We rent palletizing stations to food and consumer-goods warehouses, and we pay for their upkeep and repairs ourselves.
We need a palletizing robot with a vacuum head that stacks cartons of mixed sizes and can later carry other tools.

1. Volume is 500 a year. The price aim is 60,000 euros each, ready to bolt down, without the control cabinet.
2. Cartons weigh up to 20 kg, measure at least 300 x 200 mm and are 100 to 300 mm high. They are gripped from above.
3. The pallet is 1,200 x 1,000 mm and 150 mm high. Its centre is 1.5 m from the robot's turning axis, with its long side toward the robot. Stacks reach 1.8 m above the floor.
4. Pallets and conveyors may stand in any direction round the robot.
5. Half a turn with the heaviest carton takes 3 s at most.
6. Other tools weigh up to 210 kg with their load, centred 240 mm beyond the mounting face. The reach is 2.7 m to the wrist's centre. These tools must be tilted as well as turned. They fit ISO 9409-1-125-6-M10.
7. At an emergency stop or power failure the arm stays where it is, and the head keeps its carton while air is on.
8. An overrun of the main swing at full speed, reach and load must not damage the main structure. Whatever gives way is replaced on site.
9. Any motor can be changed on site without taking the arm apart.
10. The hall is dusty and is hosed down: IP65.
11. Our cabinet supplies 400 V motor power and 24 V. The hall has air at 6 bar.
12. It bolts to a concrete floor, stands within 1.8 x 2.9 m and weighs no more than 3.4 t.

# The design

**What the pallet and the 210 kg tool ask**

1. **Six axes.** A four-axis palletizer with parallel rods keeps its flange level, so it can't tilt the other tools. I take a swing, a shoulder, an elbow and a three-axis wrist (A1 to A6).

2. **Links of 1,150 and 1,200 mm, with the shoulder 350 mm out.** The link stops 5° above level, so the reach is 350 + 1,150 cos 5° + 1,201 = 2,696 mm.

3. **A 1 m pedestal.** The head's face is 665 mm below the wrist's centre, so the top layer puts the wrist at 1,800 + 665 = 2,465 mm. The farthest carton's centre is 1,953 mm from the axis.
   - Without the pedestal the shoulder is at 715 mm. The wrist is then 1,603 mm out and 1,750 mm up from it, which is 2,373 mm against 2,351 mm of arm.
   - Longer links would load A1 to A3 more. With the pedestal the shoulder is at 1,715 mm, and both top and bottom layers are in range.

**Holding a long arm without a huge shoulder drive**

4. **A hydropneumatic counterbalance.** The tool alone asks 210 x 9.81 x 2.80 = 5.8 kN m at the shoulder. With the arm's own weight I estimate 10.3.
   - The cylinder's rod side has 2,313 mm². At 137 bar it pulls 31.7 kN on a lever of 209 mm, which gives 6.6 kN m and leaves 3.7 for the motor. Its hardest pose is another: with the link leaning some 45° back and the forearm level behind it, I estimate 4.8.
   - A counterweight on a 0.6 m tail would weigh 1.1 t, and A1 would have to swing it.
   - Without either, motor and reducer would need nearly twice their rating.

5. **Wrist motors behind the elbow.** The three weigh 34 kg. Moved to the wrist, about 1.55 m forward, they would add 0.5 kN m to an elbow that already holds 4.3 of its 4.9. Three concentric shafts carry their drive forward instead. The price is coupling: A4 also moves A5 and A6, A5 also moves A6, and the controller must correct that.

6. **Two motor sizes and bought cycloidal reducers.** Efficiency is taken as 0.8, and reducer ratings cap some values.

| Axis | To hold, kN m | Rated | Peak |
|---|---|---|---|
| A1 | 0 | 4.6 | 12.3 |
| A2 | 4.8 | 5.35 | 13.5 |
| A3 | 4.3 | 4.9 | 12.3 |
| A4, A5 | 1.0 | 1.14 | 3.4 |
| A6 | 0, load centred | 0.75 | 1.9 |

   - The counterbalance pulls 250 mm to the side and tilts A2's bearings by 32 x 0.25 = 8 kN m. With A1's swing it is 12, and 19 at its peak, so I order that reducer for 15, and 30 momentary.
   - A5's ten M12 screws hold 10 x 55 kN x 0.15 x 0.05 m = 4.1 kN m by friction, against its peak of 3.4.

**Turning past a full circle, and surviving an overrun**

7. **A trailing stop.** A fixed block would leave less than 360°, because the dog alone takes 32°. Here the dog takes a loose ring along until the ring's tab meets a buffer at 187°. The working range is ±185°.

8. **Crush tubes behind the buffers.** An overrun with the motor off brings an estimated 7.4 kJ. A steel tube that folds at 135 kN over 62 mm takes 8.4 kJ. It is screwed out and renewed, and the casting stays. Ring and dog are of 450 HB wear steel.

**Where iron, aluminium and plate belong**

9. **Sand castings for the hollow links.** At 500 a year patterns pay, and cores give closed sections that also carry cables. Milling such shapes from solid would not suit the price. They ask for draft, 3 mm of machining stock and walls of mostly 12 to 18 mm.
   - Base frame, column, link arm and wrist body are of ductile iron.
   - Forearm and fork are of aluminium A356. In iron they would weigh 2.6 times as much, at the far end of the arm.

10. **A welded S235 pedestal.** Two bent channels of 12 mm make a 640 mm box. Even 30 kN m bends it with only 5 MPa. A floor plate of 1,400 x 1,400 x 40 mm, centred on the turning axis, spreads the floor anchors to 1,240 x 1,240 mm.

**Keeping hold of a carton**

11. **Eighteen foam cells.** Each has 1,065 mm². At 0.6 bar they hold 1,150 N.
    - At 0.8 g, a 20 kg carton with its middle 150 mm below the pad peels with 23.5 N m. The pad resists with (1,150 − 196) x 0.065 = 62 N m.
    - Throttles of 2.5 mm keep a few open cells from breaking the vacuum.
    - The ejector's valve is open at rest, so a stop leaves the vacuum on.

**Cables through moving joints**

12. Cables and air rise through A1's hollow reducer, in a sleeve of 107 mm bore with acetal guards at its mouths. They are gripped over 1 m apart, so A1's twist is spread. The harness loops beside the shoulder, runs inside the link arm and ends in a junction box on the forearm. The vacuum hose runs along the top of the forearm.

**Making**

- Iron and aluminium links: sand cast, seats milled, holes drilled in jigs. The shoulder's motor and reducer seats are bored in one clamping. Thick places such as the link's crank lugs need risers or chills.
- Pedestal, flat covers, brackets, stop ring and stop dog: laser- or flame-cut, then bent, drilled or welded as needed.
- Wrist shafts: C45, turned. The two inner ones are each welded from two parts, then hardened and ground as one.
- Pinions, wheels and gear shafts: 16MnCr5, hobbed, case-hardened and ground.
- Counterbalance: honed S235 barrel, chromed C45 rod, iron piston and gland.
- Gaskets, cable grip and foam pad: die-cut.
- Bought: motors with brakes and resolvers, reducers, mitre gears, bearings, seals, accumulators, connectors, ejector, valve.

**Assembly and service**

1. Weld and paint the pedestal, then bolt it to the floor plate.
2. Join column, A1 reducer, stop parts and base frame. Add sleeve and motor, and bolt the unit on two locating pins and eight M24.
3. Fit the connector box, then A2's reducer and motor, then the link arm.
4. Fit the counterbalance between its pins.
5. Build the forearm aside and mount it. Do the same with the wrist.
6. Slide on the wheels of A5 and A6, then fit the motor plate and its three motors.
7. Lay the cables, fill the oil, charge the counterbalance, fit the head, zero the axes and test the brakes.

Each motor comes off with four screws. Before any but A1's is removed, the arm or tool must be propped. At A2 the counterbalance can also lift the arm when it is empty. So the arm is propped on the side to which its own weight falls, and the counterbalance's oil is then let out through the filling valve: at 0 bar its 2,313 mm² pull nothing. It is charged again once the new motor is in. The pinions of A4 and A5 slide out past other wheels, whose teeth must first be lined up. At A2 and the wrist's drives the oil is drained first.

**Check against the brief**

1. Volume and price: not costed; quotes must be summed against the 60,000 euros before release. Castings, plate weldments and only two motor sizes serve the aim.
2. Cartons: met by calculation. The pad is 130 x 230 mm and holds 1,150 N. Its grip on real cartons is to be tested.
3. Pallet and stack: met at the nearest and farthest cartons, in every layer: the wrist lies 750 to 1,792 mm from the shoulder, and the arm reaches from about 470 to 2,351.
4. All directions: met. The swing is 370°, and the floor plate's corners lie 990 mm out, while the pallets begin at 1,000. A plate of 1,600 x 2,580 mm would spread the anchors further, but except straight ahead and toward the rear a pallet at 1.5 m would lie partly over it, and need packing 40 mm high under the rest.
5. Half a turn: met by calculation. At 2 m radius, 1.7 rad/s and 2.6 rad/s² stay within 0.8 g and take π/1.7 + 1.7/2.6 = 2.5 s. The cell's program must keep that limit.
6. Other tools: 210 kg is held on every axis by estimate, with A2 the tightest at about 10%. The parts' weights and centres must be summed before release, then tested. Reach is 2,696 mm, so 2.7 m rounded but 4 mm short if read exactly. The flange has the standard's bolt circle, threads and pilot, and its front is turned down to the standard's 160 mm over a length of 8 mm. Behind that it is 195 mm across and carries the zeroing notch; at 195 mm right to the face, a tool that is centred on the outside would not go on.
7. Stop: A2's brake holds 53 x 209 = 11.1 kN m against 4.8. Without the counterbalance's gas it is 10.3, too close for an estimate: the sum of weights must settle it, or the brake be stronger. The carton peels at 62 / 29.4 = 2.1 g. How hard the brakes stop the arm must still be worked out; above that, they must act more softly. Brakes and vacuum are to be tested.
8. Overrun: not yet shown. 8.4 kJ stand against 7.4 with the motor off; if it still drives, 12.3 kN m x 0.062 / 0.264 adds 2.9, and a longer tube is needed. The rotor's energy must be added too, and the whole tested.
9. Motor change: met with the arm or tool propped, and at A2 with the counterbalance's oil let out as well. The life of reducers, bearings and seals, and so the upkeep, is still to be worked out.
10. IP65: gaskets, seals and the motor connector are chosen for it. Motors, valve, vacuum switch and small sockets must be ordered to it, and the whole is to be tested.
11. Supplies: met. The motors take 400 V, brakes, valve and electronics 24 V, and the ejector 6 bar.
12. Floor: met for size and mass, 1.4 x 1.4 m and 2.36 t. Missed for the hold on the concrete, as the four anchors are not yet chosen. Tipping toward a corner, 30 kN m would pull one of them with 30 / (2 x 0.877) = 17 kN, the robot's weight left out. The moments of an emergency stop and of an overrun must still be worked out, and the anchors' size and depth then fitted to the thickness and strength of the buyer's floor. The model has only their 26 mm holes.

Weak spots that stay open:
- With the vacuum hose on, A4 and A6 are kept to half a turn each way.
- A4 and A6 have software limits only; the buyer must be asked whether the cabinet monitors them safely.
- The long inner shaft's whirling speed, estimated at 2,300 rpm against 1,860 in use, is to be tested; if it proves too low, the shaft needs another bearing or A6 a lower speed.

design.py (build123d, millimetres) builds the pieces and their assembly, and ends with product, the parts list, where each made piece names the folder of its shop programs. Its other words: bodies: what moves as one, the first standing still; joins: how the copies of a body hold; joints: a tree, each at 0 in the pose drawn; stops: copies that meet at the end of a range; loops: pins that close a linkage; couples: gears, screws, belts and cables; followers: pushed along until they touch; cables: drawn only; order: each copy with the way it comes from, and how far; show: about six seconds of the product at work; stands: false if it is held, hung or bolted down; mounted: what a wall, door or bench holds; pushed: stays until it is moved on; yearly: how many are made in a year; spec: the ratings, loads, sizes and flows of such a product; drives: what moves each axis; tools: tool points with their payload. Part 1 of 6:

FILE: design.py
"""Six-axis palletizing robot, 210 kg at 2.7 m, on a welded pedestal, with a vacuum head."""

import functools
import math
from bisect import bisect
from collections import defaultdict, namedtuple
from itertools import accumulate

from build123d import *


# ---------------------------------------------------------------- axes

SHOULDER_X, SHOULDER_Z = 350, 675
LINK_LENGTH = 1150
ARM_LENGTH, ARM_DROP = 1200, -41
WRIST_LENGTH = 215
POSE = {"A1": -92, "A2": -42, "A3": 76, "A4": 0, "A5": 56, "A6": -2}
RANGE = {"A1": (-185, 185), "A2": (-140, -5), "A3": (-120, 155), "A4": (-350, 350), "A5": (-125, 125), "A6": (-350, 350)}
SPEED = {"A1": 123, "A2": 115, "A3": 112, "A4": 179, "A5": 172, "A6": 219}
PAYLOAD = 210

FLOOR_T, PEDESTAL_H = 40, 1000
BASE = Pos(0, 0, FLOOR_T + PEDESTAL_H)
COLUMN = BASE * Rot(0, 0, POSE["A1"])
LINK = COLUMN * Pos(SHOULDER_X, 0, SHOULDER_Z) * Rot(0, POSE["A2"], 0)
ARM = LINK * Pos(LINK_LENGTH, 0, 0) * Rot(0, POSE["A3"], 0)
WRIST = ARM * Pos(ARM_LENGTH, 0, ARM_DROP) * Rot(POSE["A4"], 0, 0)
FORK = WRIST * Rot(0, POSE["A5"], 0)
FLANGE = FORK * Pos(WRIST_LENGTH, 0, 0) * Rot(POSE["A6"], 0, 0)

DRAFT = 0.03  # of sand-cast flanks
STOCK = 3  # machining allowance on castings
PLAY, EASY = 0.04, 0.1  # off a ground shaft that slides into its seat, and off a turned one
GRIP = 0.03  # on a shaft that is pressed into its seat
SNUG = 0.012  # of a seat that grips a bearing's ring
LIGHT_GRIP = 0.02  # of a needle bearing's seat, and of a hub that carries a bearing
SPOT = 2  # depth of a spot face in a casting or a flame-cut edge
FLOAT = 0.1  # end play of what turns between two faces


def pilot(d):
    """The seat of a bought unit's spigot, open enough for the scatter of both; screws and a dowel carry the load."""
    return d + (0.2 if d > 200 else 0.1)


def centring(d):
    """The H7 seat of a spigot that centres a sun gear in its planets: motor and reducer lie within 0.05 of one axis."""
    return d + (0.02 if d > 200 else 0)


# ---------------------------------------------------------------- ways of drawing

TAP_DRILL = {3: 2.5, 4: 3.3, 5: 4.2, 6: 5, 8: 6.8, 10: 8.5, 12: 10.2, 16: 14, 20: 17.5, 24: 21}
CLEARANCE = {3: 3.4, 4: 4.5, 5: 5.5, 6: 6.6, 8: 9, 10: 11, 12: 13.5, 16: 17.5, 20: 22, 24: 26}
PITCH = {3: 0.5, 4: 0.7, 5: 0.8, 6: 1, 8: 1.25, 10: 1.5, 12: 1.75, 16: 2, 20: 2.5, 24: 3}
COUNTERBORE = {6: 11, 8: 15, 12: 20}
COUNTERSINK = {6: 13.8, 10: 22.8}  # for ISO 10642
UP = (Align.CENTER, Align.CENTER, Align.MIN)


def face_x(x, out=1, y=0, z=0):
    """A face across X that looks toward out; its own x runs along Y."""
    return Plane((x, y, z), x_dir=(0, 1, 0), z_dir=(out, 0, 0))


def face_y(y, out=1, x=0, z=0):
    """A face across Y that looks toward out; its own x runs along X."""
    return Plane((x, y, z), x_dir=(1, 0, 0), z_dir=(0, out, 0))


def face_z(z, out=1, x=0, y=0):
    """A face across Z that looks toward out; its own x runs along X."""
    return Plane((x, y, z), x_dir=(1, 0, 0), z_dir=(0, 0, out))


def back(plane, height=0):
    """The face at that height over the plane that looks the other way."""
    return Plane(plane.offset(height).origin, plane.x_dir, -plane.z_dir)


def polar(r, angle):
    return r * math.cos(math.radians(angle)), r * math.sin(math.radians(angle))


def circle_of(d, count, first=0):
    """The places on a bolt circle."""
    return tuple(polar(d / 2, first + 360 * k / count) for k in range(count))


def corners(x, y):
    return [(x, y), (-x, y), (-x, -y), (x, -y)]


def outline(points, plane=Plane.XY):
    """A face within points (x, y) or (x, y, corner radius)."""
    face = Face(Wire.make_polygon([p[:2] for p in points]))
    for x, y, radius in (p for p in points if len(p) > 2 and p[2]):
        face = face.fillet_2d(radius, [face.vertices().sort_by_distance((x, y, 0))[0]])
    return plane * (face if face.normal_at().Z > 0 else -face)


def turn(profile, plane=Plane.XY, mode=Mode.ADD):
    """Revolves (diameter, height) or (diameter, height, corner radius) about the plane's normal."""
    half = outline([(p[0] / 2, *p[1:]) for p in profile], Plane(plane.origin, plane.x_dir, -plane.y_dir))
    revolve(half, Axis(plane.origin, plane.z_dir), mode=mode)


def rod(d, start, end, plane=Plane.XY, mode=Mode.ADD):
    add(Solid.make_cylinder(d / 2, end - start, plane.offset(start)), mode=mode)


def sleeve(outer, bore, start, end, edge=0):
    """The profile of a ring, for turn(), with its four edges chamfered."""
    if not edge:
        return [(bore, start), (outer, start), (outer, end), (bore, end)]
    e = 2 * edge
    return [(bore + e, start), (outer - e, start), (outer, start + edge), (outer, end - edge), (outer - e, end), (bore + e, end), (bore, end - edge),
        (bore, start + edge)]


def prism(points, plane, height, mode=Mode.ADD):
    extrude(outline(points, plane), height, dir=plane.z_dir, mode=mode)


def tapered(levels, plane=Plane.XY):
    """A solid through (height, points), with straight flanks from one level to the next."""
    return Solid.make_loft([outline(points, plane.offset(height)).outer_wire() for height, points in levels], ruled=True)


def egg(x0, r0, x1, r1, plane=Plane.XY):
    """The wire round two circles that lie on the plane's x."""
    angle = math.degrees(math.acos((r0 - r1) / (x1 - x0)))
    (a, b), (c, d) = ([Vector(x) + Vector(polar(r, side * angle)) for side in (1, -1)] for x, r in (((x0, 0), r0), ((x1, 0), r1)))
    return plane * Wire([Edge.make_three_point_arc(a, (x0 - r0, 0), b), Edge.make_line(b, d), Edge.make_three_point_arc(d, (x1 + r1, 0), c), Edge.make_line(c, a)])


def octagon(a, b, c, d, r=0):
    """Corners at (+-a, +-b) and (+-c, +-d)."""
    return [(a, -b, r), (c, -d, r), (c, d, r), (a, b, r), (-a, b, r), (-c, d, r), (-c, -d, r), (-a, -b, r)]


def oblong(w, h, r=0, x=0, y=0):
    return [(x + u, y + v, r) for u, v in corners(w / 2, h / 2)]


def section(x, y0, y1, z0, z1, n, wedge=0):
    """The outline across X at x, drafted both ways from z = 0. n: 2 an ellipse, 3 full, 6 nearly square; wedge: how much higher it is at y0 than in the middle."""
    y, half, edges = (y0 + y1) / 2, (y1 - y0) / 2, []
    turns = [k * math.pi / 400 for k in range(401)]
    rise = [abs(math.sin(t)) ** (2 / n) if 0 < k < 400 else 0 for k, t in enumerate(turns)]
    across = [math.copysign(abs(math.cos(t)) ** (2 / n), math.cos(t)) for t in turns]
    for high in (z1, z0):
        lean = DRAFT * abs(high)
        fine = [Vector(x, y + (half - lean * r) * u, high * r * (1 - wedge * u)) for u, r in zip(across, rise)]
        run = [0, *accumulate((b - a).length for a, b in zip(fine, fine[1:]))]
        spots = [(bisect(run, s := run[-1] * k / 12) - 1, s) for k in range(1, 12)]
        points = [fine[0], *(fine[i] + (fine[i + 1] - fine[i]) * ((s - run[i]) / (run[i + 1] - run[i])) for i, s in spots), fine[-1]]
        ways = [Vector(0, -lean, way * high).normalized() * (run[-1] / 12) for way in (1, -1)]
        edges.append(Edge.make_spline(points, ways, parameters=list(range(13)), scale=False))
    return Wire(edges)


def even(rows, count):
    """Rows at even steps, on curves that pass through the given ones and never overshoot them."""
    steps = [math.hypot(b[0] - a[0], max(abs(v - u) for u, v in zip(a[1:5], b[1:5]))) for a, b in zip(rows, rows[1:])]
    rates = [[(v - u) / h for u, v in zip(a, b)] for a, b, h in zip(rows, rows[1:], steps)]
    slopes = [rates[0], *([2 * p * q / (p + q) if p * q > 0 else 0 for p, q in zip(a, b)] for a, b in zip(rates, rates[1:])), rates[-1]]
    out = []
    for i in range(count):
        s, k = i * sum(steps) / (count - 1), 0
        while k < len(steps) - 1 and s > steps[k]:
            s, k = s - steps[k], k + 1
        t, h = s / steps[k], steps[k]
        out.append([(1 + 2 * t) * (1 - t) ** 2 * a + t * (1 - t) ** 2 * h * p + t * t * (3 - 2 * t) * b + t * t * (t - 1) * h * q for a, b, p,
            q in zip(rows[k], rows[k + 1], slopes[k], slopes[k + 1])])
    return out


def flowing(rows, wall=0, plane=Plane.XY, count=20):
    """A smooth body along X through rows of section(); with wall, the room inside it."""
    inner = [(x, y0 + wall, y1 - wall, z0 + wall, z1 - wall, *form) for x, y0, y1, z0, z1, *form in rows]
    return Solid.make_loft([plane * section(*row) for row in even(inner, count)])


def drop(y, x, z, r, rear, front, foot):
    """An outline across Y: a circle about (x, z) with tangents down to a foot from rear to front."""
    def touch(u, side):
        return math.atan2(foot - z, u - x) + side * math.acos(r / math.hypot(u - x, foot - z))
    first = touch(front, 1)
    sweep = (touch(rear, -1) - first) % math.tau
    bow = [Vector(x + r * math.cos(first + sweep * k / 14), y, z + r * math.sin(first + sweep * k / 14)) for k in range(15)]
    a, b = Vector(front, y, foot), Vector(rear, y, foot)
    points = [*(a + (bow[0] - a) * (k / 3) for k in range(3)), *bow, *(bow[-1] + (b - bow[-1]) * t for t in (0.12, 0.28, 0.5, 0.75, 1))]
    return Wire([Edge.make_spline(points, parameters=list(range(len(points)))), Edge.make_line(b, a)])


# Holes go into a face at spots: d wide and depth deep; tapped to a thread's size over its length, or reamed.
Holes = namedtuple("Holes", "face spots d depth thread length pitch reamed", defaults=(0, 0, 0, False))


def tapped(face, spots, size, engaged, pitch=0):
    """Blind threads that a screw enters by engaged."""
    pitch = pitch or PITCH[size]
    length = math.ceil(engaged + 1.6 * pitch)
    return Holes(face, spots, TAP_DRILL[size] if pitch == PITCH.get(size) else size - pitch, length + math.ceil(1.6 * pitch), size, length, pitch)


def tapped_through(face, spots, size, depth, pitch=0):
    return tapped(face, spots, size, 0, pitch)._replace(depth=depth + 3 * (pitch or PITCH[size]), length=depth + 2 * (pitch or PITCH[size]))


def reamed(face, spots, d, depth):
    return Holes(face, spots, d, depth, reamed=True)


def counterbored(face, spots, size, thick):
    """Holes for cap screws whose heads lie 1 below the face."""
    return Holes(face, spots, CLEARANCE[size], thick), Holes(face, spots, COUNTERBORE[size], size + 1)


def spot_faces(face, spots, size):
    """The seats of screw heads, cut down to a face that lies under the cast skin."""
    return Holes(face.offset(SPOT), spots, COUNTERBORE[size], SPOT)


def countersink(holes, d):
    add(seats(holes.face, holes.spots, -d / 2, Solid.make_cone(0, d / 2, d / 2)), mode=Mode.SUBTRACT)


def sink(*patterns):
    drills = []
    for holes in patterns:
        steps = [(holes.thread, 0), (holes.thread, -holes.length), (holes.d, -holes.length)] if holes.thread else [(holes.d, 0)]
        drill = Solid.revolve(outline([(0, 0), *((d / 2, z) for d, z in steps), (holes.d / 2, -holes.depth), (0, -holes.depth)], Plane.XZ), 360, Axis.Z)
        drills += seats(holes.face, holes.spots, piece=drill)
    if drills:
        add(drills, mode=Mode.SUBTRACT)


def seats(face, spots, height=0, piece=None):
    """The places at that height over spots of a face, or a piece in each of them."""
    places = [face.location * Pos(x, y, height) for x, y in spots]
    return [place * piece for place in places] if piece else places


def tapping(*patterns):
    """The threads of a bought unit."""
    return [{"male": False, "d": h.thread, "pitch": h.pitch, "from": point(at), "to": point(at, 0, 0, -h.length)} for h in patterns for at in seats(h.face, h.spots)]


def point(place, x=0, y=0, z=0):
    return [round(v, 4) for v in (place * Pos(x, y, z)).position]


def way(place, x=0, y=0, z=1):
    return [round(v, 7) for v in ((place * Pos(x, y, z)).position - place.position).normalized()]


# Parallel keys to DIN 6885: width, height, length, depth in the shaft, depth in the hub.
Key = namedtuple("Key", "width high length shaft hub")
KEY_5, KEY_6, KEY_8 = Key(5, 5, 14, 3, 2.3), Key(6, 6, 25, 3.5, 2.8), Key(8, 7, 50, 4, 3.3)


def key_seat(key, d, z):
    """Where a key lies on a shaft along Z, its middle at z."""
    return Plane((d / 2 - key.shaft, 0, z), x_dir=(0, 0, 1), z_dir=(1, 0, 0))


def keyslot(key, d, z):
    extrude(slot_face(key.length, key.width, key_seat(key, d, z)), key.shaft + 1, mode=Mode.SUBTRACT)


def slot_face(length, width, plane=Plane.XY):
    return Face(egg((width - length) / 2, width / 2, (length - width) / 2, width / 2, plane))


def keyway(key, d, start, end):
    prism(oblong(d / 2 + key.hub, key.width, 0, (d / 2 + key.hub) / 2), face_z(start), end - start, Mode.SUBTRACT)


BACKLASH = 0.05  # of each gear, in modules


def half_tooth(module, teeth, r):
    """The angle from a tooth's middle to its involute flank of 20 degrees, at that radius."""
    pitch = module * teeth / 2
    involute = lambda r: math.tan(a := math.acos(min(pitch * math.cos(math.radians(20)) / r, 1))) - a
    return math.degrees(module * (math.pi / 2 - BACKLASH) / (2 * pitch) + involute(pitch) - involute(r))


def flank(module, teeth):
    """(radius, angle from the tooth's middle) up a flank, from the root fillet to the tip."""
    pitch = module * teeth / 2
    root = pitch - 1.25 * module
    side = [(r, half_tooth(module, teeth, r)) for r in (pitch + up * module for up in (-0.9, -0.4, 0, 0.5, 1))]
    return [(root, side[0][1] + math.degrees(0.24 * module / root)), *side]


def toothed(module, teeth, z=0):
    """The face of a spur gear, with a tooth on +x."""
    edges = []
    for k in range(teeth):
        up, down, after = ([Vector(*polar(r, 360 * n / teeth + side * a), z) for r, a in flank(module, teeth)] for n, side in ((k, -1), (k, 1), (k + 1, -1)))
        edges += [Edge.make_line(up[0], up[1]), Edge.make_three_point_arc(up[1], up[3], up[5]), Edge.make_line(up[5], down[5])]
        edges += [Edge.make_three_point_arc(down[5], down[3], down[1]), Edge.make_line(down[1], down[0]), Edge.make_line(down[0], after[0])]
    return Face(Wire(edges))


# An involute spline, hobbed from start to end; its hub is broached, slides on by hand and is centred by the tips.
Spline = namedtuple("Spline", "module teeth start end")
SPLINE_PLAY = 0.03  # on each flank and tip


def spline_tip(spline):
    return spline.module * (spline.teeth + 2)


def spline_bore(spline):
    return spline.module * (spline.teeth - 1.4)


def spline_way(spline):
    """The corners of the hole in a splined hub."""
    module, teeth = spline[:2]
    radii = (spline_bore(spline) / 2, module * teeth / 2, module * (teeth + 1) / 2, spline_tip(spline) / 2 + SPLINE_PLAY)
    side = [(r, half_tooth(module, teeth, r) + math.degrees(SPLINE_PLAY / r)) for r in radii]
    return [polar(r, 360 * k / teeth + way * a) for k in range(teeth) for way in (-1, 1) for r, a in side[::-way]]


def hob_spline(spline):
    blank = Face(Wire.make_circle(spline_tip(spline) / 2 + 1, face_z(spline.start)))
    extrude(blank - toothed(spline.module, spline.teeth, spline.start), spline.end - spline.start, dir=(0, 0, 1), mode=Mode.SUBTRACT)


def meshed(first, teeth, second, its_teeth, contact):
    """The second gear's place, turned until its teeth fit those of the first at the point of contact."""
    one, two = (math.degrees(math.atan2(*point(place.inverse(), *contact)[1::-1])) for place in (first, second))
    return second * Rot(0, 0, two - (0.5 - one * teeth / 360) * 360 / its_teeth)

# ---------------------------------------------------------------- standard parts

CAP_HEAD = {3: (5.5, 2.5), 4: (7, 3), 5: (8.5, 4), 6: (10, 5), 8: (13, 6), 10: (16, 8), 12: (18, 10)}  # across, key
HEX_HEAD = {20: (30, 12.5), 24: (36, 15)}  # across flats, high
WASHER = {20: (37, 21, 3), 24: (44, 25, 4)}  # across, bore, thick


def hex_socket(flats, top, depth):
    prism(circle_of(flats / math.cos(math.pi / 6), 6), face_z(top - depth), depth, Mode.SUBTRACT)


@functools.cache
def make_screw(standard, size, length):
    shank = [(0, -length), (size - 1.2, -length), (size, 0.6 - length)]
    with BuildPart() as screw:
        if standard == "ISO4017":
            flats, high = HEX_HEAD[size]
            prism(circle_of(flats / math.cos(math.pi / 6), 6), Plane.XY, high)
            turn([(0, 0), (1.2 * flats, 0), (1.2 * flats, high - 2.5), (flats - 1, high), (0, high)], mode=Mode.INTERSECT)
            turn([*shank, (size, 0), (0, 0)])
        elif standard == "ISO10642":
            turn([*shank, (size, -0.62 * size), (2.24 * size, 0), (0, 0)])
            hex_socket(0.6 * size, 0, 0.4 * size)
        else:
            head, flats = CAP_HEAD[size]
            turn([*shank, (size, 0), (head, 0), (head, 0.9 * size), (0.9 * head, size), (0, size)])
            hex_socket(flats, size, 0.55 * size)
    return screw.part


def screw_heads(face, spots, size):
    """Of the screws that a bought unit comes with."""
    add(seats(face, spots, piece=Solid.make_cylinder(CAP_HEAD[size][0] / 2, size)))


@functools.cache
def make_ring(outer, bore, width, edge=0):
    """A washer, bush, spacer or needle cage."""
    with BuildPart() as ring:
        turn(sleeve(outer, bore, 0, width, edge))
    return ring.part


@functools.cache
def make_nut(size, flats, high):
    with BuildPart() as nut:
        prism(circle_of(flats / math.cos(math.pi / 6), 6), Plane.XY, high)
        turn([(size, 0), (flats, 0), (1.2 * flats, 0.08 * flats), (1.2 * flats, high - 0.08 * flats), (flats, high), (size, high)], mode=Mode.INTERSECT)
    return nut.part


@functools.cache
def make_dowel(d, length):
    with BuildPart() as pin:
        Cylinder(d / 2, length, align=UP)
        chamfer(pin.edges().filter_by(GeomType.CIRCLE), d / 10)
    return pin.part


@functools.cache
def make_key(key):
    with BuildPart() as part:
        extrude(slot_face(key.length, key.width), key.high)
    return part.part


Clip = namedtuple("Clip", "groove thick slot lug")  # DIN 471
CLIPS = {16: Clip(15.2, 1, 1.1, 3.7), 35: Clip(33, 1.5, 1.6, 5.6), 50: Clip(47, 2, 2.15, 6.9), 65: Clip(62, 2.5, 2.65, 7.8)}


@functools.cache
def make_circlip(d):
    clip = CLIPS[d]
    with BuildPart() as ring:
        with BuildSketch():
            Circle(clip.groove / 2 + 0.7 * clip.lug)
            with Locations(*[(side * 0.85 * clip.lug, -clip.groove / 2 - 0.35 * clip.lug) for side in (1, -1)]):
                Circle(0.55 * clip.lug)
                Circle(0.2 * clip.lug, mode=Mode.SUBTRACT)
            Circle(clip.groove / 2, mode=Mode.SUBTRACT)
            Rectangle(0.8 * clip.lug, d, align=(Align.CENTER, Align.MAX), mode=Mode.SUBTRACT)
        extrude(amount=clip.thick)
    return ring.part


def clip_groove(size, d, z):
    """The groove of a circlip that lies from z upward, in a shaft's profile."""
    clip = CLIPS[size]
    return [(d, z), (clip.groove, z), (clip.groove, z + clip.slot), (d, z + clip.slot)]


Bearing = namedtuple("Bearing", "bore outer width")
B6010, B6013, B61814 = Bearing(50, 80, 16), Bearing(65, 100, 18), Bearing(70, 90, 10)
HK1712, HK3516, NK1716 = Bearing(17, 23, 12), Bearing(35, 42, 16), Bearing(17, 25, 16)  # needle bearings
AXK1730, AXK2542, AS1730 = Bearing(17, 30, 4), Bearing(25, 42, 4), Bearing(17, 30, 1)  # thrust cages between their washers, and one such washer
SLEEVE_SEAL, A3_SEAL, A4_SEAL, TRUNNION_SEAL, ROD_SEAL = Bearing(120, 140, 12), Bearing(30, 47, 7), Bearing(60, 80, 8), Bearing(70, 85, 8), Bearing(32, 42, 7)
BULKHEAD_SEAL, NECK_SEAL, TUBE_SEAL, SHAFT_SEAL = Bearing(50, 72, 8), Bearing(35, 47, 7), Bearing(35, 42, 4), Bearing(17, 23, 3)
# The taper roller bearing 30203; the outer ring's back lies on z = 0.
TAPER_BORE = 17  # bore
TAPER_OD = 40  # outside diameter
TAPER_T = 13.25  # width in all, back to back
TAPER_B = 12  # width of the inner ring
TAPER_CW = 11  # width of the outer ring
TAPER_RI = 1  # inner ring: corner radius at the back, smallest
TAPER_RO = 1.0  # outer ring: corner radius at the back, smallest
TAPER_ROLLER = 5.4  # roller diameter, middle
TAPER_N = 14  # rollers
TAPER_ANGLE = 13.134  # outer raceway from the axis
TAPER_LEAN = 11.054  # roller axis from the shaft's axis
TAPER_APEX = -66.056  # height where the cones meet
TAPER_S = 74.325  # from there to the roller's middle
B30203 = Bearing(TAPER_BORE, TAPER_OD, TAPER_T)


def make_needles(bearing):
    return make_ring(bearing.outer, bearing.bore + PLAY, bearing.width, 0.3)


def make_band(band):
    """A bonded seal, washer or shim."""
    return make_ring(band.outer, band.bore, band.width)


def make_guide_band(band):
    with BuildPart() as ring:
        add(make_band(band))
        Box(band.outer, 2, 2 * band.width, align=(Align.MIN, Align.CENTER, Align.CENTER), mode=Mode.SUBTRACT)
    return ring.part


def make_thrust_bearing(bearing):
    return make_ring(bearing.outer, bearing.bore + EASY, bearing.width)


@functools.cache
def make_bearing_ring(bearing, inner):
    race = bearing.bore + 0.45 * (bearing.outer - bearing.bore)
    return make_ring(race, bearing.bore, bearing.width, 0.3) if inner else make_ring(bearing.outer, race + 0.2, bearing.width, 0.3)


def make_taper_outer_ring():
    slope = math.tan(math.radians(TAPER_ANGLE))
    with BuildPart() as ring:
        Cylinder(TAPER_OD / 2, TAPER_CW, align=(Align.CENTER, Align.CENTER, Align.MIN))
        fillet(ring.edges().filter_by(GeomType.CIRCLE).sort_by(Axis.Z)[0], TAPER_RO)
        Cone(0.04 - TAPER_APEX * slope, 0.04 + (TAPER_CW - TAPER_APEX) * slope, TAPER_CW, align=(Align.CENTER, Align.CENTER, Align.MIN), mode=Mode.SUBTRACT)
    return ring.part


def make_taper_inner_ring():
    half = math.radians(TAPER_ANGLE - TAPER_LEAN)  # the roller's own taper
    slope = math.tan(math.radians(TAPER_LEAN) - half)
    long = 0.68 * TAPER_B
    low, high = TAPER_T - 0.87 * TAPER_B, TAPER_T - 0.19 * TAPER_B  # the raceway lies between two ribs
    r_low, r_high = (low - TAPER_APEX) * slope + 0.05, (high - TAPER_APEX) * slope + 0.05
    cage = (TAPER_BORE + TAPER_OD) / 4 + 0.2 * TAPER_ROLLER
    flare = 0.41 * TAPER_B * math.tan(math.radians(TAPER_LEAN))
    with BuildPart() as ring:
        with Locations((0, 0, (low + high) / 2)):
            Cone(cage - flare, cage + flare, 0.82 * TAPER_B)
            Cone(cage - flare - 0.12 * TAPER_ROLLER, cage + flare - 0.12 * TAPER_ROLLER, 0.82 * TAPER_B, mode=Mode.SUBTRACT)
        with Locations(*[Rot(0, 0, 360 * k / TAPER_N) * Pos(0, 0, TAPER_APEX) * Rot(0, TAPER_LEAN, 0) * Pos(0, 0, TAPER_S) for k in range(TAPER_N)]):
            Cone((TAPER_S - long / 2) * math.tan(half), (TAPER_S + long / 2) * math.tan(half), long)
        with BuildSketch(Plane.XZ):
            Polygon((TAPER_BORE / 2, TAPER_T - TAPER_B), (r_low + 0.12 * TAPER_ROLLER, TAPER_T - TAPER_B), (r_low + 0.12 * TAPER_ROLLER, low), (r_low, low), (r_high, high),
                    (r_high + 0.35 * TAPER_ROLLER, high), (r_high + 0.35 * TAPER_ROLLER, TAPER_T), (TAPER_BORE / 2, TAPER_T), align=None)
        revolve(axis=Axis.Z)
        fillet(ring.edges().filter_by(GeomType.CIRCLE).group_by(Axis.Z)[-1].sort_by(SortBy.RADIUS)[0], TAPER_RI)
    return ring.part


@functools.cache
def make_seal(seal, lip_outside=False):
    """A lip seal or U-cup, its closed side on z = 0."""
    bore, outer, width = seal
    wall, lip = (outer - bore) / 4, min(1, width / 7)
    floor = min(wall, width - 3.5 * lip)
    section = [(bore + wall, 0), (outer, 0), (outer, width), (outer - wall, width), (outer - wall, floor), (bore + 2 * wall, floor), (bore + 2 * wall, width - lip),
        (bore + wall, width - lip), (bore, width - 2.5 * lip), (bore + wall, floor)]
    with BuildPart() as ring:
        turn([(bore + outer - d if lip_outside else d, z) for d, z in section])
    return ring.part


SQUEEZE = 1.1  # across a hydraulic seal; the shaft seals outside the reducers are drawn at their fitted sizes
PISTON_SEAL = Bearing(53, 63, 7)


@functools.cache
def make_o_ring(bore, cord):
    with BuildPart() as ring:
        Torus((bore + cord) / 2, cord / 2)
    return ring.part


PLUG, PLUG_PITCH, PLUG_L = 16, 1.5, 10  # DIN 906: it seals in its taper thread and lies flush


@functools.cache
def make_oil_plug():
    with BuildPart() as plug:
        turn([(0, -PLUG_L), (PLUG - 2, -PLUG_L), (PLUG, 1 - PLUG_L), (PLUG, 0), (0, 0)])
        hex_socket(8, 0, 5)
    return plug.part


def oil_port(face, spots, wall):
    """Drilled through the wall, and tapped as deep as its plug needs."""
    port, needed = tapped_through(face, spots, PLUG, wall, PLUG_PITCH), PLUG_L + 4 * PLUG_PITCH
    return port if wall <= needed else port._replace(length=needed)


BUFFER_D, BUFFER_H, BUFFER_STUD = 40, 20, 14


@functools.cache
def make_buffer():
    with BuildPart() as buffer:
        turn([(0, -BUFFER_STUD), (8, -BUFFER_STUD), (8, 0), (BUFFER_D, 0), (BUFFER_D, BUFFER_H, 4), (0, BUFFER_H)])
    return buffer.part


# An earth point: a bolt M8, a ring terminal and a toothed washer on a spot that is left bare of paint
TOOTHED_WASHER, EARTH_SEAL, EARTH_BOLT_L, EARTH_LEAD = Bearing(8.4, 15, 0.8), Bearing(8.7, 14, 1), 16, 6
TERMINAL_T, TERMINAL_OUT, TERMINAL_H = 1, 13, 18  # its barrel stands upright beside the bolt


def earth_holes(face, spots):
    return tapped(face, spots, 8, EARTH_BOLT_L - TOOTHED_WASHER.width)


def make_ring_terminal():
    bore, outer, _ = TOOTHED_WASHER
    with BuildPart() as terminal:
        extrude(Face(egg(0, outer / 2, TERMINAL_OUT, EARTH_LEAD / 2 + 1)), TERMINAL_T, dir=(0, 0, 1))
        rod(EARTH_LEAD + 1, TERMINAL_T, TERMINAL_H, face_z(0, x=TERMINAL_OUT))
        rod(bore, 0, TERMINAL_T, mode=Mode.SUBTRACT)
    return terminal.part


# Each axis is zeroed by a cartridge that passes through a lug of one link. A probe presses its pin, which has 8 of travel, on the other link and
# finds the bottom of a conical notch there. The notches lie under the pins at A1 = -60, A2 = -90, A3 = 90 and A4 = A5 = A6 = 0
GAUGE_STUD, GAUGE_REACH, NOTCH_D = 10, 18, 8  # the lug's thickness; from the cartridge's seat to the notch's face


@functools.cache
def make_zeroing_cartridge():
    tip = 1.5 - GAUGE_REACH
    with BuildPart() as cartridge:
        turn([(0, tip), (3, tip + 1.5), (3, tip + 3), (6, tip + 3), (6, -GAUGE_STUD), (8, -GAUGE_STUD), (8, 0), (14, 0), (14, 7), (17, 7), (17, 15, 2), (0, 15)])
    return cartridge.part


def gauge_hole(face):
    return tapped_through(face, [(0, 0)], 8, GAUGE_STUD)


def gauge_lug(face, root):
    """It reaches from root, along the face's x, to round the cartridge's hole."""
    end = math.copysign(12, -root)
    prism([(root, -12), (end, -12, 11), (end, 12, 11), (root, 12)], back(face), GAUGE_STUD)


def notch_at(face):
    return Holes(face, [(0, 0)], 2, 5)


def notch(holes, d=NOTCH_D):
    sink(holes)
    countersink(holes, d)


CLAMP_STUD = 14
Clamp = namedtuple("Clamp", "bore height width ears")
POWER, WRIST_POWER, SIGNAL, CONDUIT_D, HOSE_D = 17, 13, 7, 44, 28  # across the cables
HARNESS_D = 54  # corrugated conduit NW 48: the eight cables of A3 to A6 fill 45% of its bore of 47
CONDUIT_CLAMP, HARNESS_CLAMP = Clamp(CONDUIT_D, 56, 34, 75), Clamp(HARNESS_D, 56, 34, 78)
HOSE_CLAMP, LEAD_CLAMP = Clamp(HOSE_D, 30, 20, 48), Clamp(POWER + SIGNAL, 56, 20, 41)


@functools.cache
def make_clamp(clamp):
    """A hinged ring on a stud; what it holds runs along X."""
    middle = face_x(0, z=clamp.height)
    with BuildPart() as ring:
        turn([(clamp.bore, -clamp.width / 2), (1.4 * clamp.bore, -clamp.width / 2, 3), (1.4 * clamp.bore, clamp.width / 2, 3),
            (clamp.bore, clamp.width / 2)], middle)
        prism(oblong(clamp.width - 8, 0.9 * clamp.bore, 3), Plane.XY, clamp.height - clamp.bore / 3)
        prism(oblong(clamp.width - 8, clamp.ears, 3), face_z(clamp.height - 6), 12)
        turn([(0, -clamp.width), (clamp.bore + 8, -clamp.width), (clamp.bore + 0.2, -3), (clamp.bore + 0.2, 3), (clamp.bore + 8, clamp.width), (0, clamp.width)],
            middle, Mode.SUBTRACT)
        rod(10, -CLAMP_STUD, 0)
    return ring.part


# ---------------------------------------------------------------- servomotors
# The flange's face lies on z = 0 and the body toward +z. The hollow shaft takes a keyed stub.

Plug = namedtuple("Plug", "post nut high reach")  # an angle plug on the motor's +x side
M23, M40 = Plug(22, 27, 23, 42), Plug(36, 46, 30, 62)
Stub = namedtuple("Stub", "d length key neck")
Motor = namedtuple("Motor", "frame flange spigot circle bolt body cap length shaft stator gap rated peak stub plug")
LARGE_MOTOR = Motor(180, 16, 114.3, 200, 12, 180, 130, 225, 45, 168, 112, 32, 95, Stub(30, 62, KEY_8, 38), M40)
SMALL_MOTOR = Motor(126, 12, 110, 145, 8, 170, 100, 210, 30, 112, 76, 12, 36, Stub(19, 36, KEY_6, 26), M23)
MOTOR_NOSE, MOTOR_SPIGOT, STUB_FILLET = 8, 4, 1.2
CORE_START, WINDING_HEAD, RESOLVER_ROOM = 26, 12, 31  # the front winding head lies round the front bearing's boss, the rear bearing in the cap
PLUG_Y, PLUG_BACK = (20, -20), 22  # of the resolver plug and the power plug


def stub_key(motor):
    """The key of a motor's stub, the stub's diameter and the key's middle."""
    return motor.stub.key, motor.stub.d, motor.stub.length / 2 - MOTOR_NOSE


def motor_spots(motor):
    return circle_of(motor.circle, 4, 45)


def motor_rear(motor):
    """Where the rear bearing ends."""
    return motor.length - RESOLVER_ROOM


def motor_inside(motor):
    """Stator's diameter, air gap's diameter, and where the stator's core starts and its rear winding head ends"""
    return motor.stator, motor.gap, CORE_START, motor_rear(motor) - 52


@functools.cache
def make_motor_case(motor):
    stator, gap, start, _ = motor_inside(motor)
    floor = start - WINDING_HEAD - 2
    across = motor.circle - CAP_HEAD[motor.bolt][0] - 3
    with BuildPart() as case:
        with BuildSketch(face_z(motor.flange)):
            Rectangle(motor.frame - 4, motor.frame - 4)
            Rectangle(across, across, rotation=45, mode=Mode.INTERSECT)
        extrude(amount=motor.body - motor.flange)
        prism(oblong(motor.frame, motor.frame, 0.09 * motor.frame), Plane.XY, motor.flange)
        rod(motor.spigot - PLAY, -MOTOR_SPIGOT, 0)
        turn([(0, -MOTOR_SPIGOT), (motor.shaft + 2, -MOTOR_SPIGOT), (motor.shaft + 2, 4), (2 * motor.shaft, 4), (2 * motor.shaft, 20), (gap + 2, 20), (gap + 2, floor),
            (stator - 6, floor), (stator - 6, start), (stator, start), (stator, motor.body), (0, motor.body)], mode=Mode.SUBTRACT)
        sink(Holes(face_z(motor.flange), motor_spots(motor), CLEARANCE[motor.bolt], motor.flange))
        for y, plug in zip(PLUG_Y, (M23, motor.plug)):
            rod(plug.post + 1, 0, 8, face_x(motor.frame / 2 - 4, 1, y, motor.body - PLUG_BACK))
    return case.part


@functools.cache
def make_motor_stator(motor):
    stator, gap, start, end = motor_inside(motor)
    front, core_end = start - WINDING_HEAD, end - WINDING_HEAD
    with BuildPart() as part:
        turn([(gap + 1, start), (gap + 6, start), (gap + 6, front, 4), (stator - 10, front, 4), (stator - 10, start), (stator, start), (stator, core_end),
            (stator - 10, core_end), (stator - 10, end, 4), (gap + 6, end, 4), (gap + 6, core_end), (gap + 1, core_end)])
    return part.part


@functools.cache
def make_motor_rotor(motor):
    _, gap, start, end = motor_inside(motor)
    d, core_end, rear = motor.shaft - PLAY, end - WINDING_HEAD, motor_rear(motor)
    with BuildPart() as rotor:
        turn([(0, -MOTOR_NOSE), (d, -MOTOR_NOSE), (d, 20.1), (d + 8, 20.1), (d + 8, start), (gap - 1, start), (gap - 1, core_end), (d + 8, core_end),
            (d + 8, rear - 16.1), (d, rear - 16.1), (d, rear + 2), (16, rear + 2), (16, rear + 26), (0, rear + 26)])
        sink(Holes(face_z(core_end), circle_of((gap + motor.shaft) / 2, 8), (gap - motor.shaft) // 4, core_end - start))  # they lighten the core
        bore_out(face_z(-MOTOR_NOSE, -1), [(motor.stub.d, motor.stub.length + 2 * FLOAT)], STUB_FILLET)
        keyway(motor.stub.key, motor.stub.d, -MOTOR_NOSE, motor.stub.length - MOTOR_NOSE)
    return rotor.part


def make_motor_bearing(motor):
    return make_ring(2 * motor.shaft, motor.shaft, 16, 0.6)


@functools.cache
def make_motor_brake(motor):
    stator, _, _, end = motor_inside(motor)
    rear = motor_rear(motor)
    with BuildPart() as brake:
        turn([(motor.shaft + 8.2, end + 4), (stator - 16, end + 4), (stator - 16, end + 9), (stator - 24, end + 9), (stator - 24, end + 13), (stator - 16, end + 13),
            (stator - 16, rear - 18), (motor.shaft + 8.2, rear - 18)])
    return brake.part


@functools.cache
def make_motor_shield(motor):
    """The rear end shield with the resolver's cap."""
    stator, rear, top = motor.stator, motor_rear(motor), motor.length
    with BuildPart() as shield:
        turn([(2 * motor.shaft, rear - 18), (stator, rear - 18), (stator, motor.body + 3), (motor.cap, motor.body + 7), (motor.cap - 3, top, 8),
            (0, top), (0, top - 4), (motor.cap - 14, top - 4, 3), (motor.cap - 14, rear + 6), (motor.shaft + 12, rear + 6),
            (motor.shaft + 12, rear), (2 * motor.shaft, rear)])
        screw_heads(face_z(top), circle_of(motor.cap - 28, 4, 45), 4)
    return shield.part


@functools.cache
def make_resolver():
    with BuildPart() as resolver:
        turn([(17, 0), (56, 0), (56, 3), (52, 3), (52, 16), (44, 16), (44, 20, 2), (24, 20, 2), (24, 16), (17, 16)])
    return resolver.part


@functools.cache
def make_motor_plug(plug):
    """An angle plug; its lead leaves along +X."""
    post, nut, high, reach = plug
    with BuildPart() as part:
        turn([(0, 0), (post, 0), (post, high + post / 2 + 3, 6), (0, high + post / 2 + 3)])
        turn([(0, 0), (post - 2, 0), (post - 2, post / 2 + 1), (nut, post / 2 + 1), (nut, reach - 16), (post + 1, reach - 16), (post + 1, reach - 6), (post - 5, reach),
            (0, reach)], face_x(0, z=high))
    return part.part


def plug_seats(place, motor):
    """Resolver plug and power plug, their leads toward the flange."""
    return [place * Plane((motor.frame / 2 + 4, y, motor.body - PLUG_BACK), (0, 0, -1), (1, 0, 0)).location for y in PLUG_Y]


# ---------------------------------------------------------------- cycloidal reducers

Reducer = namedtuple("Reducer", "carrier barrel flange front flange_at flange_t length discs bore case_spots case_bolt out_spots out_bolt dowel pin throw cranks sun oil_ways",
    defaults=(0, 0, ()))
RING_PINS = 52
A1_GEAR = Reducer(330, 400, 480, 12, 24, 26, 122, (41, 85), 124, circle_of(448, 18, 10), 12, circle_of(290, 24)[1:], 12, (145, 0), 4, 1.5, 120, 75, ((0, 100),))
A2_GEAR = Reducer(270, 330, 400, 8, 35, 30, 115, (38, 80), 0, circle_of(366, 24, 7.5), 12, circle_of(220, 24)[1:], 12, (110, 0), 4, 1.5, 85, 17, circle_of(32, 3, 60))
A3_GEAR = Reducer(220, 272, 330, 8, 25, 25, 105, (35, 74), 0, circle_of(302, 24, 7.5), 10, circle_of(184, 18)[1:], 12, (92, 0), 4, 1.5, 70, 14, circle_of(32, 3, 60))
A4_GEAR = Reducer(158, 190, 224, 6, 40, 20, 95, (34, 68), 60, circle_of(207, 16, 11.25), 8, tuple(polar(67, a) for a in (20, 80, 100, 160, 180, 200, 260, 280, 340)),
    12, (67, 0), 2.5, 1)
# A5's ten screws, at 55 kN each and a friction of 0.15, hold 4100 N m against a peak of 3430.
A5_GEAR = Reducer(126, 160, 200, 5, 53, 14, 75, (27, 57), 35, circle_of(180, 12, 15), 8, tuple(polar(50, a) for a in range(-135, 136, 30)), 12, (-50, 0), 2, 0.8)
A6_GEAR = Reducer(140, 166, 205, 8, 23, 12, 50, (22, 40), 17, circle_of(186, 20, 9), 8, circle_of(100, 12, 15)[1:], 8, polar(50, 15), 2, 0.8)
CRANK_D, PLANET_T, OIL_WAY_D = 28, 12, 8
SUN_JOURNAL = (12, 15)  # runs in a needle bearing of the carrier: across, long
OUT_ENGAGED = {12: 20, 8: 14}
A4_PILOT, A5_BEARING_SUNK, A5_HEADS_SUNK = (92, 4), 11, 3
A4_GAUGE_R, A4_GAUGE_ANGLE = 91, -45
A4_GAUGE_SPOT = polar(A4_GAUGE_R, A4_GAUGE_ANGLE)
DOWEL_D, DOWEL_L = 10, 20


def ratio(gear):
    """With the case held and the carrier as output."""
    return 1 + RING_PINS * (gear.cranks - gear.sun) / gear.sun if gear.cranks else 1 - RING_PINS


def gear_inside(gear):
    """The main bearings' section, and where the room of the discs starts and ends."""
    return round(0.28 * (gear.barrel - gear.carrier)), *gear.discs


def pin_circle(gear):
    return gear.carrier / 2 + 5, gear.pin  # the ring's radius and a pin's


def carrier_holes(gear):
    return tapped(face_z(0, -1), [(x, -y) for x, y in gear.out_spots], gear.out_bolt, OUT_ENGAGED[gear.out_bolt])


@functools.cache
def make_gear_case(gear):
    high, start, end = gear_inside(gear)
    seat, ring, barrel = gear.carrier + 2 * high, 2 * pin_circle(gear)[0], gear.barrel - PLAY
    rear = gear.flange_at + gear.flange_t
    with BuildPart() as case:
        turn([(seat, gear.front), (barrel - 2, gear.front), (barrel, gear.front + 1), (barrel, gear.flange_at), (gear.flange - 2, gear.flange_at),
            (gear.flange, gear.flange_at + 1), (gear.flange, rear - 1), (gear.flange - 2, rear), (barrel, rear), (barrel, gear.length - 1),
            (barrel - 2, gear.length), (seat, gear.length), (seat, end), (ring, end), (ring, start), (seat, start)])
        sink(Holes(face_z(rear), gear.case_spots, CLEARANCE[gear.case_bolt], gear.flange_t))
        sink(Holes(face_z(end), circle_of(ring, RING_PINS), 2 * gear.pin, end - start))
        if gear is A4_GEAR:
            notch(notch_at(face_z(gear.front, -1, *A4_GAUGE_SPOT)), 5)
        if gear is A5_GEAR:
            screw_heads(face_z(gear.front, -1), circle_of((seat + gear.barrel) / 2 - 1, 20), 3)
        if gear is A1_GEAR:
            sink(reamed(face_z(rear), [DOG_PIN_SPOT], PIN_D + PLAY, gear.flange_t))
    return case.part


@functools.cache
def make_gear_pins(gear):
    _, start, end = gear_inside(gear)
    ring, pin = pin_circle(gear)
    with BuildPart() as pins:
        with Locations((0, 0, start)), PolarLocations(ring, RING_PINS):
            Cylinder(pin - 0.02, end - start, align=UP)
        turn(sleeve(2 * ring - 0.4, 2 * ring - 1.25 * pin, (start + end - 1) / 2, (start + end + 1) / 2))
    return pins.part


def make_gear_bearing(gear):
    high = gear_inside(gear)[0]
    return make_ring(gear.carrier + 2 * high, gear.carrier - 6, min(high, 12), 0.6)


def bearing_heights(gear):
    high, start, end = gear_inside(gear)
    return start - min(high, 12), end


def make_gear_seal(gear):
    """With the 0.3 that its lip and its rim are pressed by."""
    return make_seal(Bearing(gear.carrier - 0.3, gear.carrier + 2 * gear_inside(gear)[0] + 0.3, 7))


def posts(gear):
    """The carrier's posts, which pass through the discs: their places and diameter."""
    if gear is A5_GEAR:
        return gear.out_spots, 18
    return (circle_of(2 * gear.cranks + 10, 3, 60), 0.44 * gear.cranks) if gear.cranks else (circle_of(round(0.82 * gear.carrier), 12, 15), 13)


@functools.cache
def make_gear_carrier(gear):
    high, start, end = gear_inside(gear)
    d, race, wide = gear.carrier - PLAY, gear.carrier - 6.1, min(high, 12) + 0.1
    with BuildPart() as carrier:
        turn([(0, 0), (d - 2, 0), (d, 1), (d, start - wide), (race, start - wide), (race, end + wide), (d, end + wide), (d, gear.length), (0, gear.length)])
        rod(gear.carrier, start, end, mode=Mode.SUBTRACT)
        add(seats(face_z(start), posts(gear)[0], piece=Solid.make_cylinder(posts(gear)[1] / 2, end - start)))
        if gear.cranks:
            sink(Holes(face_z(gear.length), circle_of(2 * gear.cranks, 3), CRANK_D, gear.length - start + 10))
            sink(Holes(face_z(gear.length), gear.oil_ways, OIL_WAY_D, gear.length), Holes(face_z(gear.length), [(0, 0)], SUN_JOURNAL[0] + EASY, SUN_JOURNAL[1] + 1))
        if gear is A1_GEAR:
            rod(CENTRE_GEAR_BORE - 0.1, gear.length, CENTRE_GEAR_TOP + 3)
            rod(CENTRE_GEAR_BORE + 10, CENTRE_GEAR_TOP + 0.1, CENTRE_GEAR_TOP + 3)
        if gear.bore:
            rod(gear.bore + 0.1, 0 if gear is not A6_GEAR else 10, 2 * gear.length, mode=Mode.SUBTRACT)
        if gear is A4_GEAR:
            rod(A4_PILOT[0], 0, A4_PILOT[1], mode=Mode.SUBTRACT)
        if gear is A6_GEAR:
            rod(SMALL_BEVEL.collar + 6, gear.length - 4, gear.length, mode=Mode.SUBTRACT)
        if gear is A5_GEAR:
            turn([(0, 0), (B6010.outer, 0), (B6010.outer, A5_BEARING_SUNK), (68, A5_BEARING_SUNK), (68, 19), (0, 19)], mode=Mode.SUBTRACT)
            sink(Holes(face_z(gear.length), gear.out_spots, CLEARANCE[gear.out_bolt], gear.length))
            sink(Holes(face_z(gear.length), gear.out_spots, COUNTERBORE[gear.out_bolt], A5_HEADS_SUNK))
        else:
            sink(carrier_holes(gear))
        sink(Holes(face_z(0, -1), [(gear.dowel[0], -gear.dowel[1])], DOWEL_D, DOWEL_L / 2))
    return carrier.part


def disc_heights(gear, second):
    _, start, end = gear_inside(gear)
    thick = (end - start) / 2 - 1.1
    return start + 0.1 + second * (thick + 2), thick


@functools.cache
def make_gear_disc(gear, second):
    """A disc with one lobe less than the ring has pins; the second runs half a turn after the first."""
    ring, pin = pin_circle(gear)
    rim = []
    for k in range(8 * (RING_PINS - 1)):
        t = math.tau * k / (8 * (RING_PINS - 1))
        middle = Vector(ring * math.cos(t) - gear.throw * math.cos(RING_PINS * t), ring * math.sin(t) - gear.throw * math.sin(RING_PINS * t))
        normal = Vector(ring * math.cos(t) - gear.throw * RING_PINS * math.cos(RING_PINS * t), ring * math.sin(t) - gear.throw * RING_PINS * math.sin(RING_PINS * t))
        rim.append((middle - normal.normalized() * (pin + 0.25)) * (-1 if second else 1))
    thick = disc_heights(gear, second)[1]
    with BuildPart() as disc:
        extrude(Face(Wire([Edge.make_three_point_arc(rim[k], rim[k + 1], rim[(k + 2) % len(rim)]) for k in range(0, len(rim), 2)])), thick, dir=(0, 0, 1))
        top = face_z(thick)
        sink(Holes(top, posts(gear)[0], posts(gear)[1] + 2 * gear.throw + 0.2, thick),
            Holes(top, [(0, 0)], max(gear.bore, 0.6 * gear.cranks) + (5 if gear.cranks else 10), thick))
        if gear.cranks:
            sink(Holes(top, circle_of(2 * gear.cranks, 3), CRANK_D + 10, thick), Holes(top, gear.oil_ways, OIL_WAY_D + 2 * gear.throw, thick))
    return disc.part

def eccentrics(gear, d):
    for second in (0, 1):
        low, thick = disc_heights(gear, second)
        rod(d + 9.9, low, low + thick, face_z(0, x=gear.throw * (1 - 2 * second)))


@functools.cache
def make_gear_crank(gear):
    """A crankshaft with its two eccentrics and its planet gear."""
    start = gear_inside(gear)[1]
    with BuildPart() as crank:
        rod(CRANK_D - 0.1, start - 9.9, gear.length + 1)
        eccentrics(gear, CRANK_D)
        rod(2 * (gear.cranks - gear.sun) - 0.6, gear.length + 0.2, gear.length + PLANET_T)
    return crank.part


@functools.cache
def make_input_gear(gear, motor_at):
    """The sun gear of A2 or A3, with its journal and the stub for a motor whose flange lies at motor_at. The key bears 43 MPa at peak torque."""
    (key, d, key_z), (journal, sunk) = stub_key(LARGE_MOTOR), SUN_JOURNAL
    nose, sun, shaft = motor_at - MOTOR_NOSE, 2 * gear.sun - 0.6, gear.length + PLANET_T + 1
    end = nose + LARGE_MOTOR.stub.length
    waist = [(d, shaft + 30), (d - 4, shaft + 36), (d - 4, nose - 16), (d, nose - 10)] if gear is A3_GEAR else []  # where it crosses the wrist's shafts
    with BuildPart() as part:
        turn([(0, gear.length - sunk), (journal, gear.length - sunk), (journal, gear.length + 0.2), (sun, gear.length + 0.2), (sun, shaft), (d, shaft), *waist,
            (d, end - 1), (d - 2, end), (0, end)])
        keyslot(key, d, motor_at + key_z)
    return part.part


A1_MODULE, CENTRE_TEETH, A1_PINION_TEETH = 2.5, 112, 20
CENTRE_GEAR_BORE, CENTRE_GEAR_TOP, CENTRE_GEAR_FACE = 136, 164, 22


def make_centre_gear():
    with BuildPart() as gear:
        extrude(toothed(A1_MODULE, CENTRE_TEETH, CENTRE_GEAR_TOP - CENTRE_GEAR_FACE), CENTRE_GEAR_FACE)
        rod(2 * A1_GEAR.sun - 0.6, A1_GEAR.length + 0.1, CENTRE_GEAR_TOP)
        rod(CENTRE_GEAR_BORE, A1_GEAR.length, CENTRE_GEAR_TOP, mode=Mode.SUBTRACT)
    return gear.part


A4_NOSE, A4_SOCKET = 6, (150, 190)  # where the input sleeve starts, with the neck seal in it, and where the outer tube sits


def make_a4_input():
    d = A4_GEAR.bore
    with BuildPart() as part:
        rod(d, A4_NOSE, A4_SOCKET[1])
        eccentrics(A4_GEAR, d)
        bore_out(face_z(A4_SOCKET[1]), [(OUTER_TUBE.d, A4_SOCKET[1] - A4_SOCKET[0]), (OUTER_TUBE.bore, A4_SOCKET[1])])
        bore_out(face_z(A4_NOSE, -1), [(NECK_SEAL.outer - LIGHT_GRIP, NECK_SEAL.width)], 0.5)
        keyway(KEY_6, OUTER_TUBE.d, *A4_SOCKET)
    return part.part


@functools.cache
def make_wrist_input(gear, first, last, key, key_z):
    """The input shaft of A5 or A6, with the seat of its bevel wheel."""
    with BuildPart() as shaft:
        rod(gear.bore, first, last)
        eccentrics(gear, gear.bore)
        keyslot(key, gear.bore, key_z)
    return shaft.part


# ---------------------------------------------------------------- mitre gears
# The cones' apex is the origin and the hub lies toward +z

# The press fits alone hold 140 N m. At A6's peak of 46 N m the small ones bear 1220 MPa on the flanks and 270 at the root; their tips are turned
# down to pass the cartridges' seats, and the large ones are dished to clear them.
Bevel = namedtuple("Bevel", "module teeth face tip dish bore grip collar shoulder hub end key")
LARGE_BEVEL = Bevel(2.5, 28, 11, 74, 4, 35, LIGHT_GRIP, 58, 50, 50, 72, KEY_6)
SMALL_BEVEL = Bevel(2.5, 20, 11, 51.5, 1, 17, GRIP, 30, 39, 0, 39, KEY_5)
SMALL_BEVEL_FLOOR, SMALL_BEVEL_KEY = 19, 29  # where its shaft ends, and its key's middle


@functools.cache
def make_bevel(bevel):
    cone = bevel.module * bevel.teeth / math.sqrt(2)
    toe = 1 - bevel.face / cone
    on_cone = lambda up, share: (math.sqrt(2) * (cone + up) * share, (cone - up) * share / math.sqrt(2))  # up from the pitch cone
    root = -1.25 * bevel.module
    rim, floor, bore = on_cone(root - 2, 1), on_cone(root - bevel.dish, toe), bevel.bore - bevel.grip
    hub = [(bevel.hub + SNUG, bevel.shoulder), (bevel.hub + SNUG, bevel.end - 0.5), (bevel.hub - 1, bevel.end)] if bevel.hub else []
    side = [(r * math.cos(math.radians(a)) - cone, r * math.sin(math.radians(a))) for r, a in flank(bevel.module, bevel.teeth * math.sqrt(2))]
    side = [(root - 1, side[0][1]), *side[1:]]
    corner = lambda up, across, share: Vector(on_cone(up, share)[0] / 2, across * share, on_cone(up, share)[1])
    tooth = Solid.make_loft([Wire.make_polygon([*(corner(u, -v, share) for u, v in side), *(corner(u, v, share) for u, v in side[::-1])]) for share in (toe + 0.01,
        0.99)], ruled=True)
    with BuildPart() as gear:
        turn([(bore, floor[1]), floor, on_cone(root, toe), on_cone(root, 1), rim, (bevel.collar, rim[1]), (bevel.collar, bevel.shoulder), *hub,
            (bore + 1, bevel.end), (bore, bevel.end - 0.5)])
        with PolarLocations(0, bevel.teeth):
            add(tooth)
        rod(bevel.tip, 0, bevel.end, mode=Mode.INTERSECT)
        keyway(bevel.key, bevel.bore, 0, bevel.end)
    return gear.part

# ---------------------------------------------------------------- floor plate and pedestal

FLOOR_X, FLOOR_Y = (-700, 700), (-700, 700)  # its corners stay inside the 1000 at which the pallets begin
BOX_W, BOX_T, BOX_BEND = 640, 12, 20
FOOT_W, FOOT_T, FOOT_CLIP, FOOT_HOLE = 1060, 25, 90, 500
TOP_W, TOP_T, TOP_CLIP, TOP_HOLE = 880, 30, 90, 400
TOP_SKIM, TOP_SEAT = 2, 235  # the four corners are milled down by this much after welding, from here outward
BOX_H = PEDESTAL_H - FOOT_T - TOP_T
GUSSET_T, GUSSET_OUT, GUSSET_H, GUSSET_LAND = 20, 190, 335, 25
GUSSET_PLACES = (-255, -85, 85, 255)
KNEE_OUT, KNEE_H = 40, 140
KICK_L, KICK_H, KICK_T, KICK_X = 420, 90, 10, 90
FOOT_NOTCH = (70, 24)
ANCHOR_SPOTS = [*corners(470, 170), *corners(170, 470), *corners(470, 345), *corners(345, 470)]
BASE_SPOTS = [*corners(365, 290), *corners(290, 365)]
PIN_SPOTS, PIN_D, PIN_L = [(345, -345), (-345, 345)], 20, 50  # one round pin, and one flat-sided that only clocks the base
PIN_LAND, PIN_SHANK = 5, 12  # of the flat-sided pin, to DIN 6321; its shank is as long as it is thick
BOX_CORNER = (BOX_W / 2 - BOX_BEND - BOX_T) * math.sqrt(2) + BOX_BEND + BOX_T

FLOOR_HOLES = [tapped_through(face_z(FLOOR_T), ANCHOR_SPOTS, 20, FLOOR_T), Holes(face_z(FLOOR_T),
    [(x - math.copysign(80, x), y - math.copysign(80, y)) for x in FLOOR_X for y in FLOOR_Y], 26, FLOOR_T)]
FOOT_HOLES = [Holes(face_z(FOOT_T), ANCHOR_SPOTS, CLEARANCE[20], FOOT_T)]
LIFTING_HOLES = tapped_through(face_z(TOP_T + TOP_SKIM), circle_of(600, 4), 16, TOP_T + TOP_SKIM)  # for the eye bolts that the pedestal is set down by
PEDESTAL_EARTH = earth_holes(face_z(TOP_T + TOP_SKIM), [(-420, 150)])
TOP_HOLES = [tapped_through(face_z(TOP_T), BASE_SPOTS, 24, TOP_T), *(reamed(face_z(TOP_T), [spot], d, TOP_T) for spot, d in zip(PIN_SPOTS, (PIN_D, PIN_SHANK))),
    LIFTING_HOLES, PEDESTAL_EARTH]


def make_floor_plate():
    with BuildPart() as plate:
        prism([(FLOOR_X[i], FLOOR_Y[k], 10) for i, k in ((0, 0), (1, 0), (1, 1), (0, 1))], Plane.XY, FLOOR_T)
        sink(*FLOOR_HOLES)
    return plate.part


def make_foot_plate():
    half = FOOT_W / 2
    with BuildPart() as plate:
        with BuildSketch():
            add(outline(octagon(half - FOOT_CLIP, half, half, half - FOOT_CLIP, 10)))
            Circle(FOOT_HOLE / 2, mode=Mode.SUBTRACT)
            with PolarLocations(half, 4, 90), Locations((0, -345), (0, 0), (0, 345)):
                RectangleRounded(2 * FOOT_NOTCH[1], FOOT_NOTCH[0], 8, mode=Mode.SUBTRACT)
        extrude(amount=FOOT_T)
        sink(*FOOT_HOLES)
    return plate.part


def make_top_plate():
    half = TOP_W / 2
    with BuildPart() as plate:
        prism(octagon(half - TOP_CLIP, half, half, half - TOP_CLIP, 10), Plane.XY, TOP_T + TOP_SKIM)
        rod(TOP_HOLE, 0, TOP_T + TOP_SKIM, mode=Mode.SUBTRACT)
        for x, y in corners(TOP_SEAT + half / 2, TOP_SEAT + half / 2):
            prism(oblong(half, half, 10, x, y), face_z(TOP_T), TOP_SKIM, Mode.SUBTRACT)
        sink(*TOP_HOLES)
    return plate.part


def make_flat_sided_pin():
    """Its head stands on z = 0, and bears on two lands only, at +y and -y."""
    shank, head, high = PIN_SHANK + GRIP, PIN_D - LIGHT_GRIP, PIN_L / 2
    with BuildPart() as pin:
        turn([(0, -PIN_SHANK), (PIN_SHANK - 2, -PIN_SHANK), (shank, 1 - PIN_SHANK), (shank, 0), (head, 0), (head, high - 6), (PIN_D - 3, high), (0, high)])
        for side in (1, -1):
            prism([(side * x, y) for x, y in ((8, 0), (PIN_LAND / 2, PIN_D / 2), (PIN_D, PIN_D / 2), (PIN_D, -PIN_D / 2), (PIN_LAND / 2, -PIN_D / 2))],
                Plane.XY, high, Mode.SUBTRACT)
    return pin.part


def channel(width, legs, thick, bend, length):
    """A bent channel along Z: its back's outside on y = 0, its legs toward +y."""
    half = width / 2
    prism([(-half, legs), (-half, 0, bend + thick), (half, 0, bend + thick), (half, legs), (half - thick, legs), (half - thick, thick, bend),
        (thick - half, thick, bend), (thick - half, legs)], Plane.XY, length)


def make_pedestal_wall():
    with BuildPart() as wall:
        channel(BOX_W, BOX_W / 2, BOX_T, BOX_BEND, BOX_H)
    return wall.part


def rib(out, high, thick, land):
    with BuildPart() as part:
        prism([(0, 0), (out, 0), (out, GUSSET_LAND / 2), (land, high), (0, high)], face_z(-thick / 2), thick)
    return part.part


def make_gusset():
    return rib(GUSSET_OUT, GUSSET_H, GUSSET_T, GUSSET_LAND)


def make_knee():
    return rib(KNEE_OUT, KNEE_H, GUSSET_T, GUSSET_LAND / 2)


def make_kick_plate():
    with BuildPart() as plate:
        Box(KICK_L, KICK_H, KICK_T, align=(Align.CENTER, Align.MIN, Align.MIN))
    return plate.part


PEDESTAL = Pos(0, 0, FLOOR_T + FOOT_T)
GUSSETS = [*(PEDESTAL * Rot(0, 0, a) * Pos(BOX_W / 2, y) * Rot(90, 0, 0) for a in range(0, 360, 90) for y in GUSSET_PLACES),
    *(PEDESTAL * Rot(0, 0, a) * Pos(BOX_CORNER, 0) * Rot(90, 0, 0) for a in range(45, 360, 90))]
KNEES = [PEDESTAL * Rot(0, 0, a) * Pos(BOX_CORNER, 0, BOX_H) * Rot(-90, 0, 0) for a in range(45, 360, 90)]


# ---------------------------------------------------------------- base frame

BASE_HALF, BASE_PAD, BASE_FOOT_T, BASE_BOSS = 415, 4, 32, 36
BASE_SHELL = [(BASE_FOOT_T - 2, (215, 392, 315, 130)), (195, (120, 335, 235, 110))]
BASE_WALL, FOOT_DRAFT, GATE_LAND = 13, 1.5, 280  # the gate is milled off the foot's edge
A1_Z, A1_PILOT, DECK_UNDER = 212, 6, 177
FORK_SLOT, FORK_SLOT_Y, FORK_SLOT_Z = (180, 72), 225, 125
REAR_BOX_W, REAR_BOX_TOP, REAR_BOX_X = 220, 305, (-560, -480, -300)  # rear foot, rear top, front
REAR_SLOPE = math.degrees(math.atan2(REAR_BOX_X[1] - REAR_BOX_X[0], REAR_BOX_TOP - BASE_PAD))
REAR_FACE = Plane(((REAR_BOX_X[0] + REAR_BOX_X[1]) / 2, 0, (REAR_BOX_TOP + BASE_PAD) / 2), (0, -1, 0), (polar(-1, REAR_SLOPE)[0], 0, polar(1, REAR_SLOPE)[1]))
DUCT = (170, 130, 85)  # from the rear box to the hollow: wide, high, its middle
# The connector plate and the lid are screwed down on milled faces; each squeezes a gasket by a fifth, in a rebate round its window
GASKET_T, GASKET_PLAY, REBATE_DEEP, REBATE_WIDE, REBATE_CORNER, WINDOW_CORNER = 3, 0.2, 2.4, 8, 10, 15
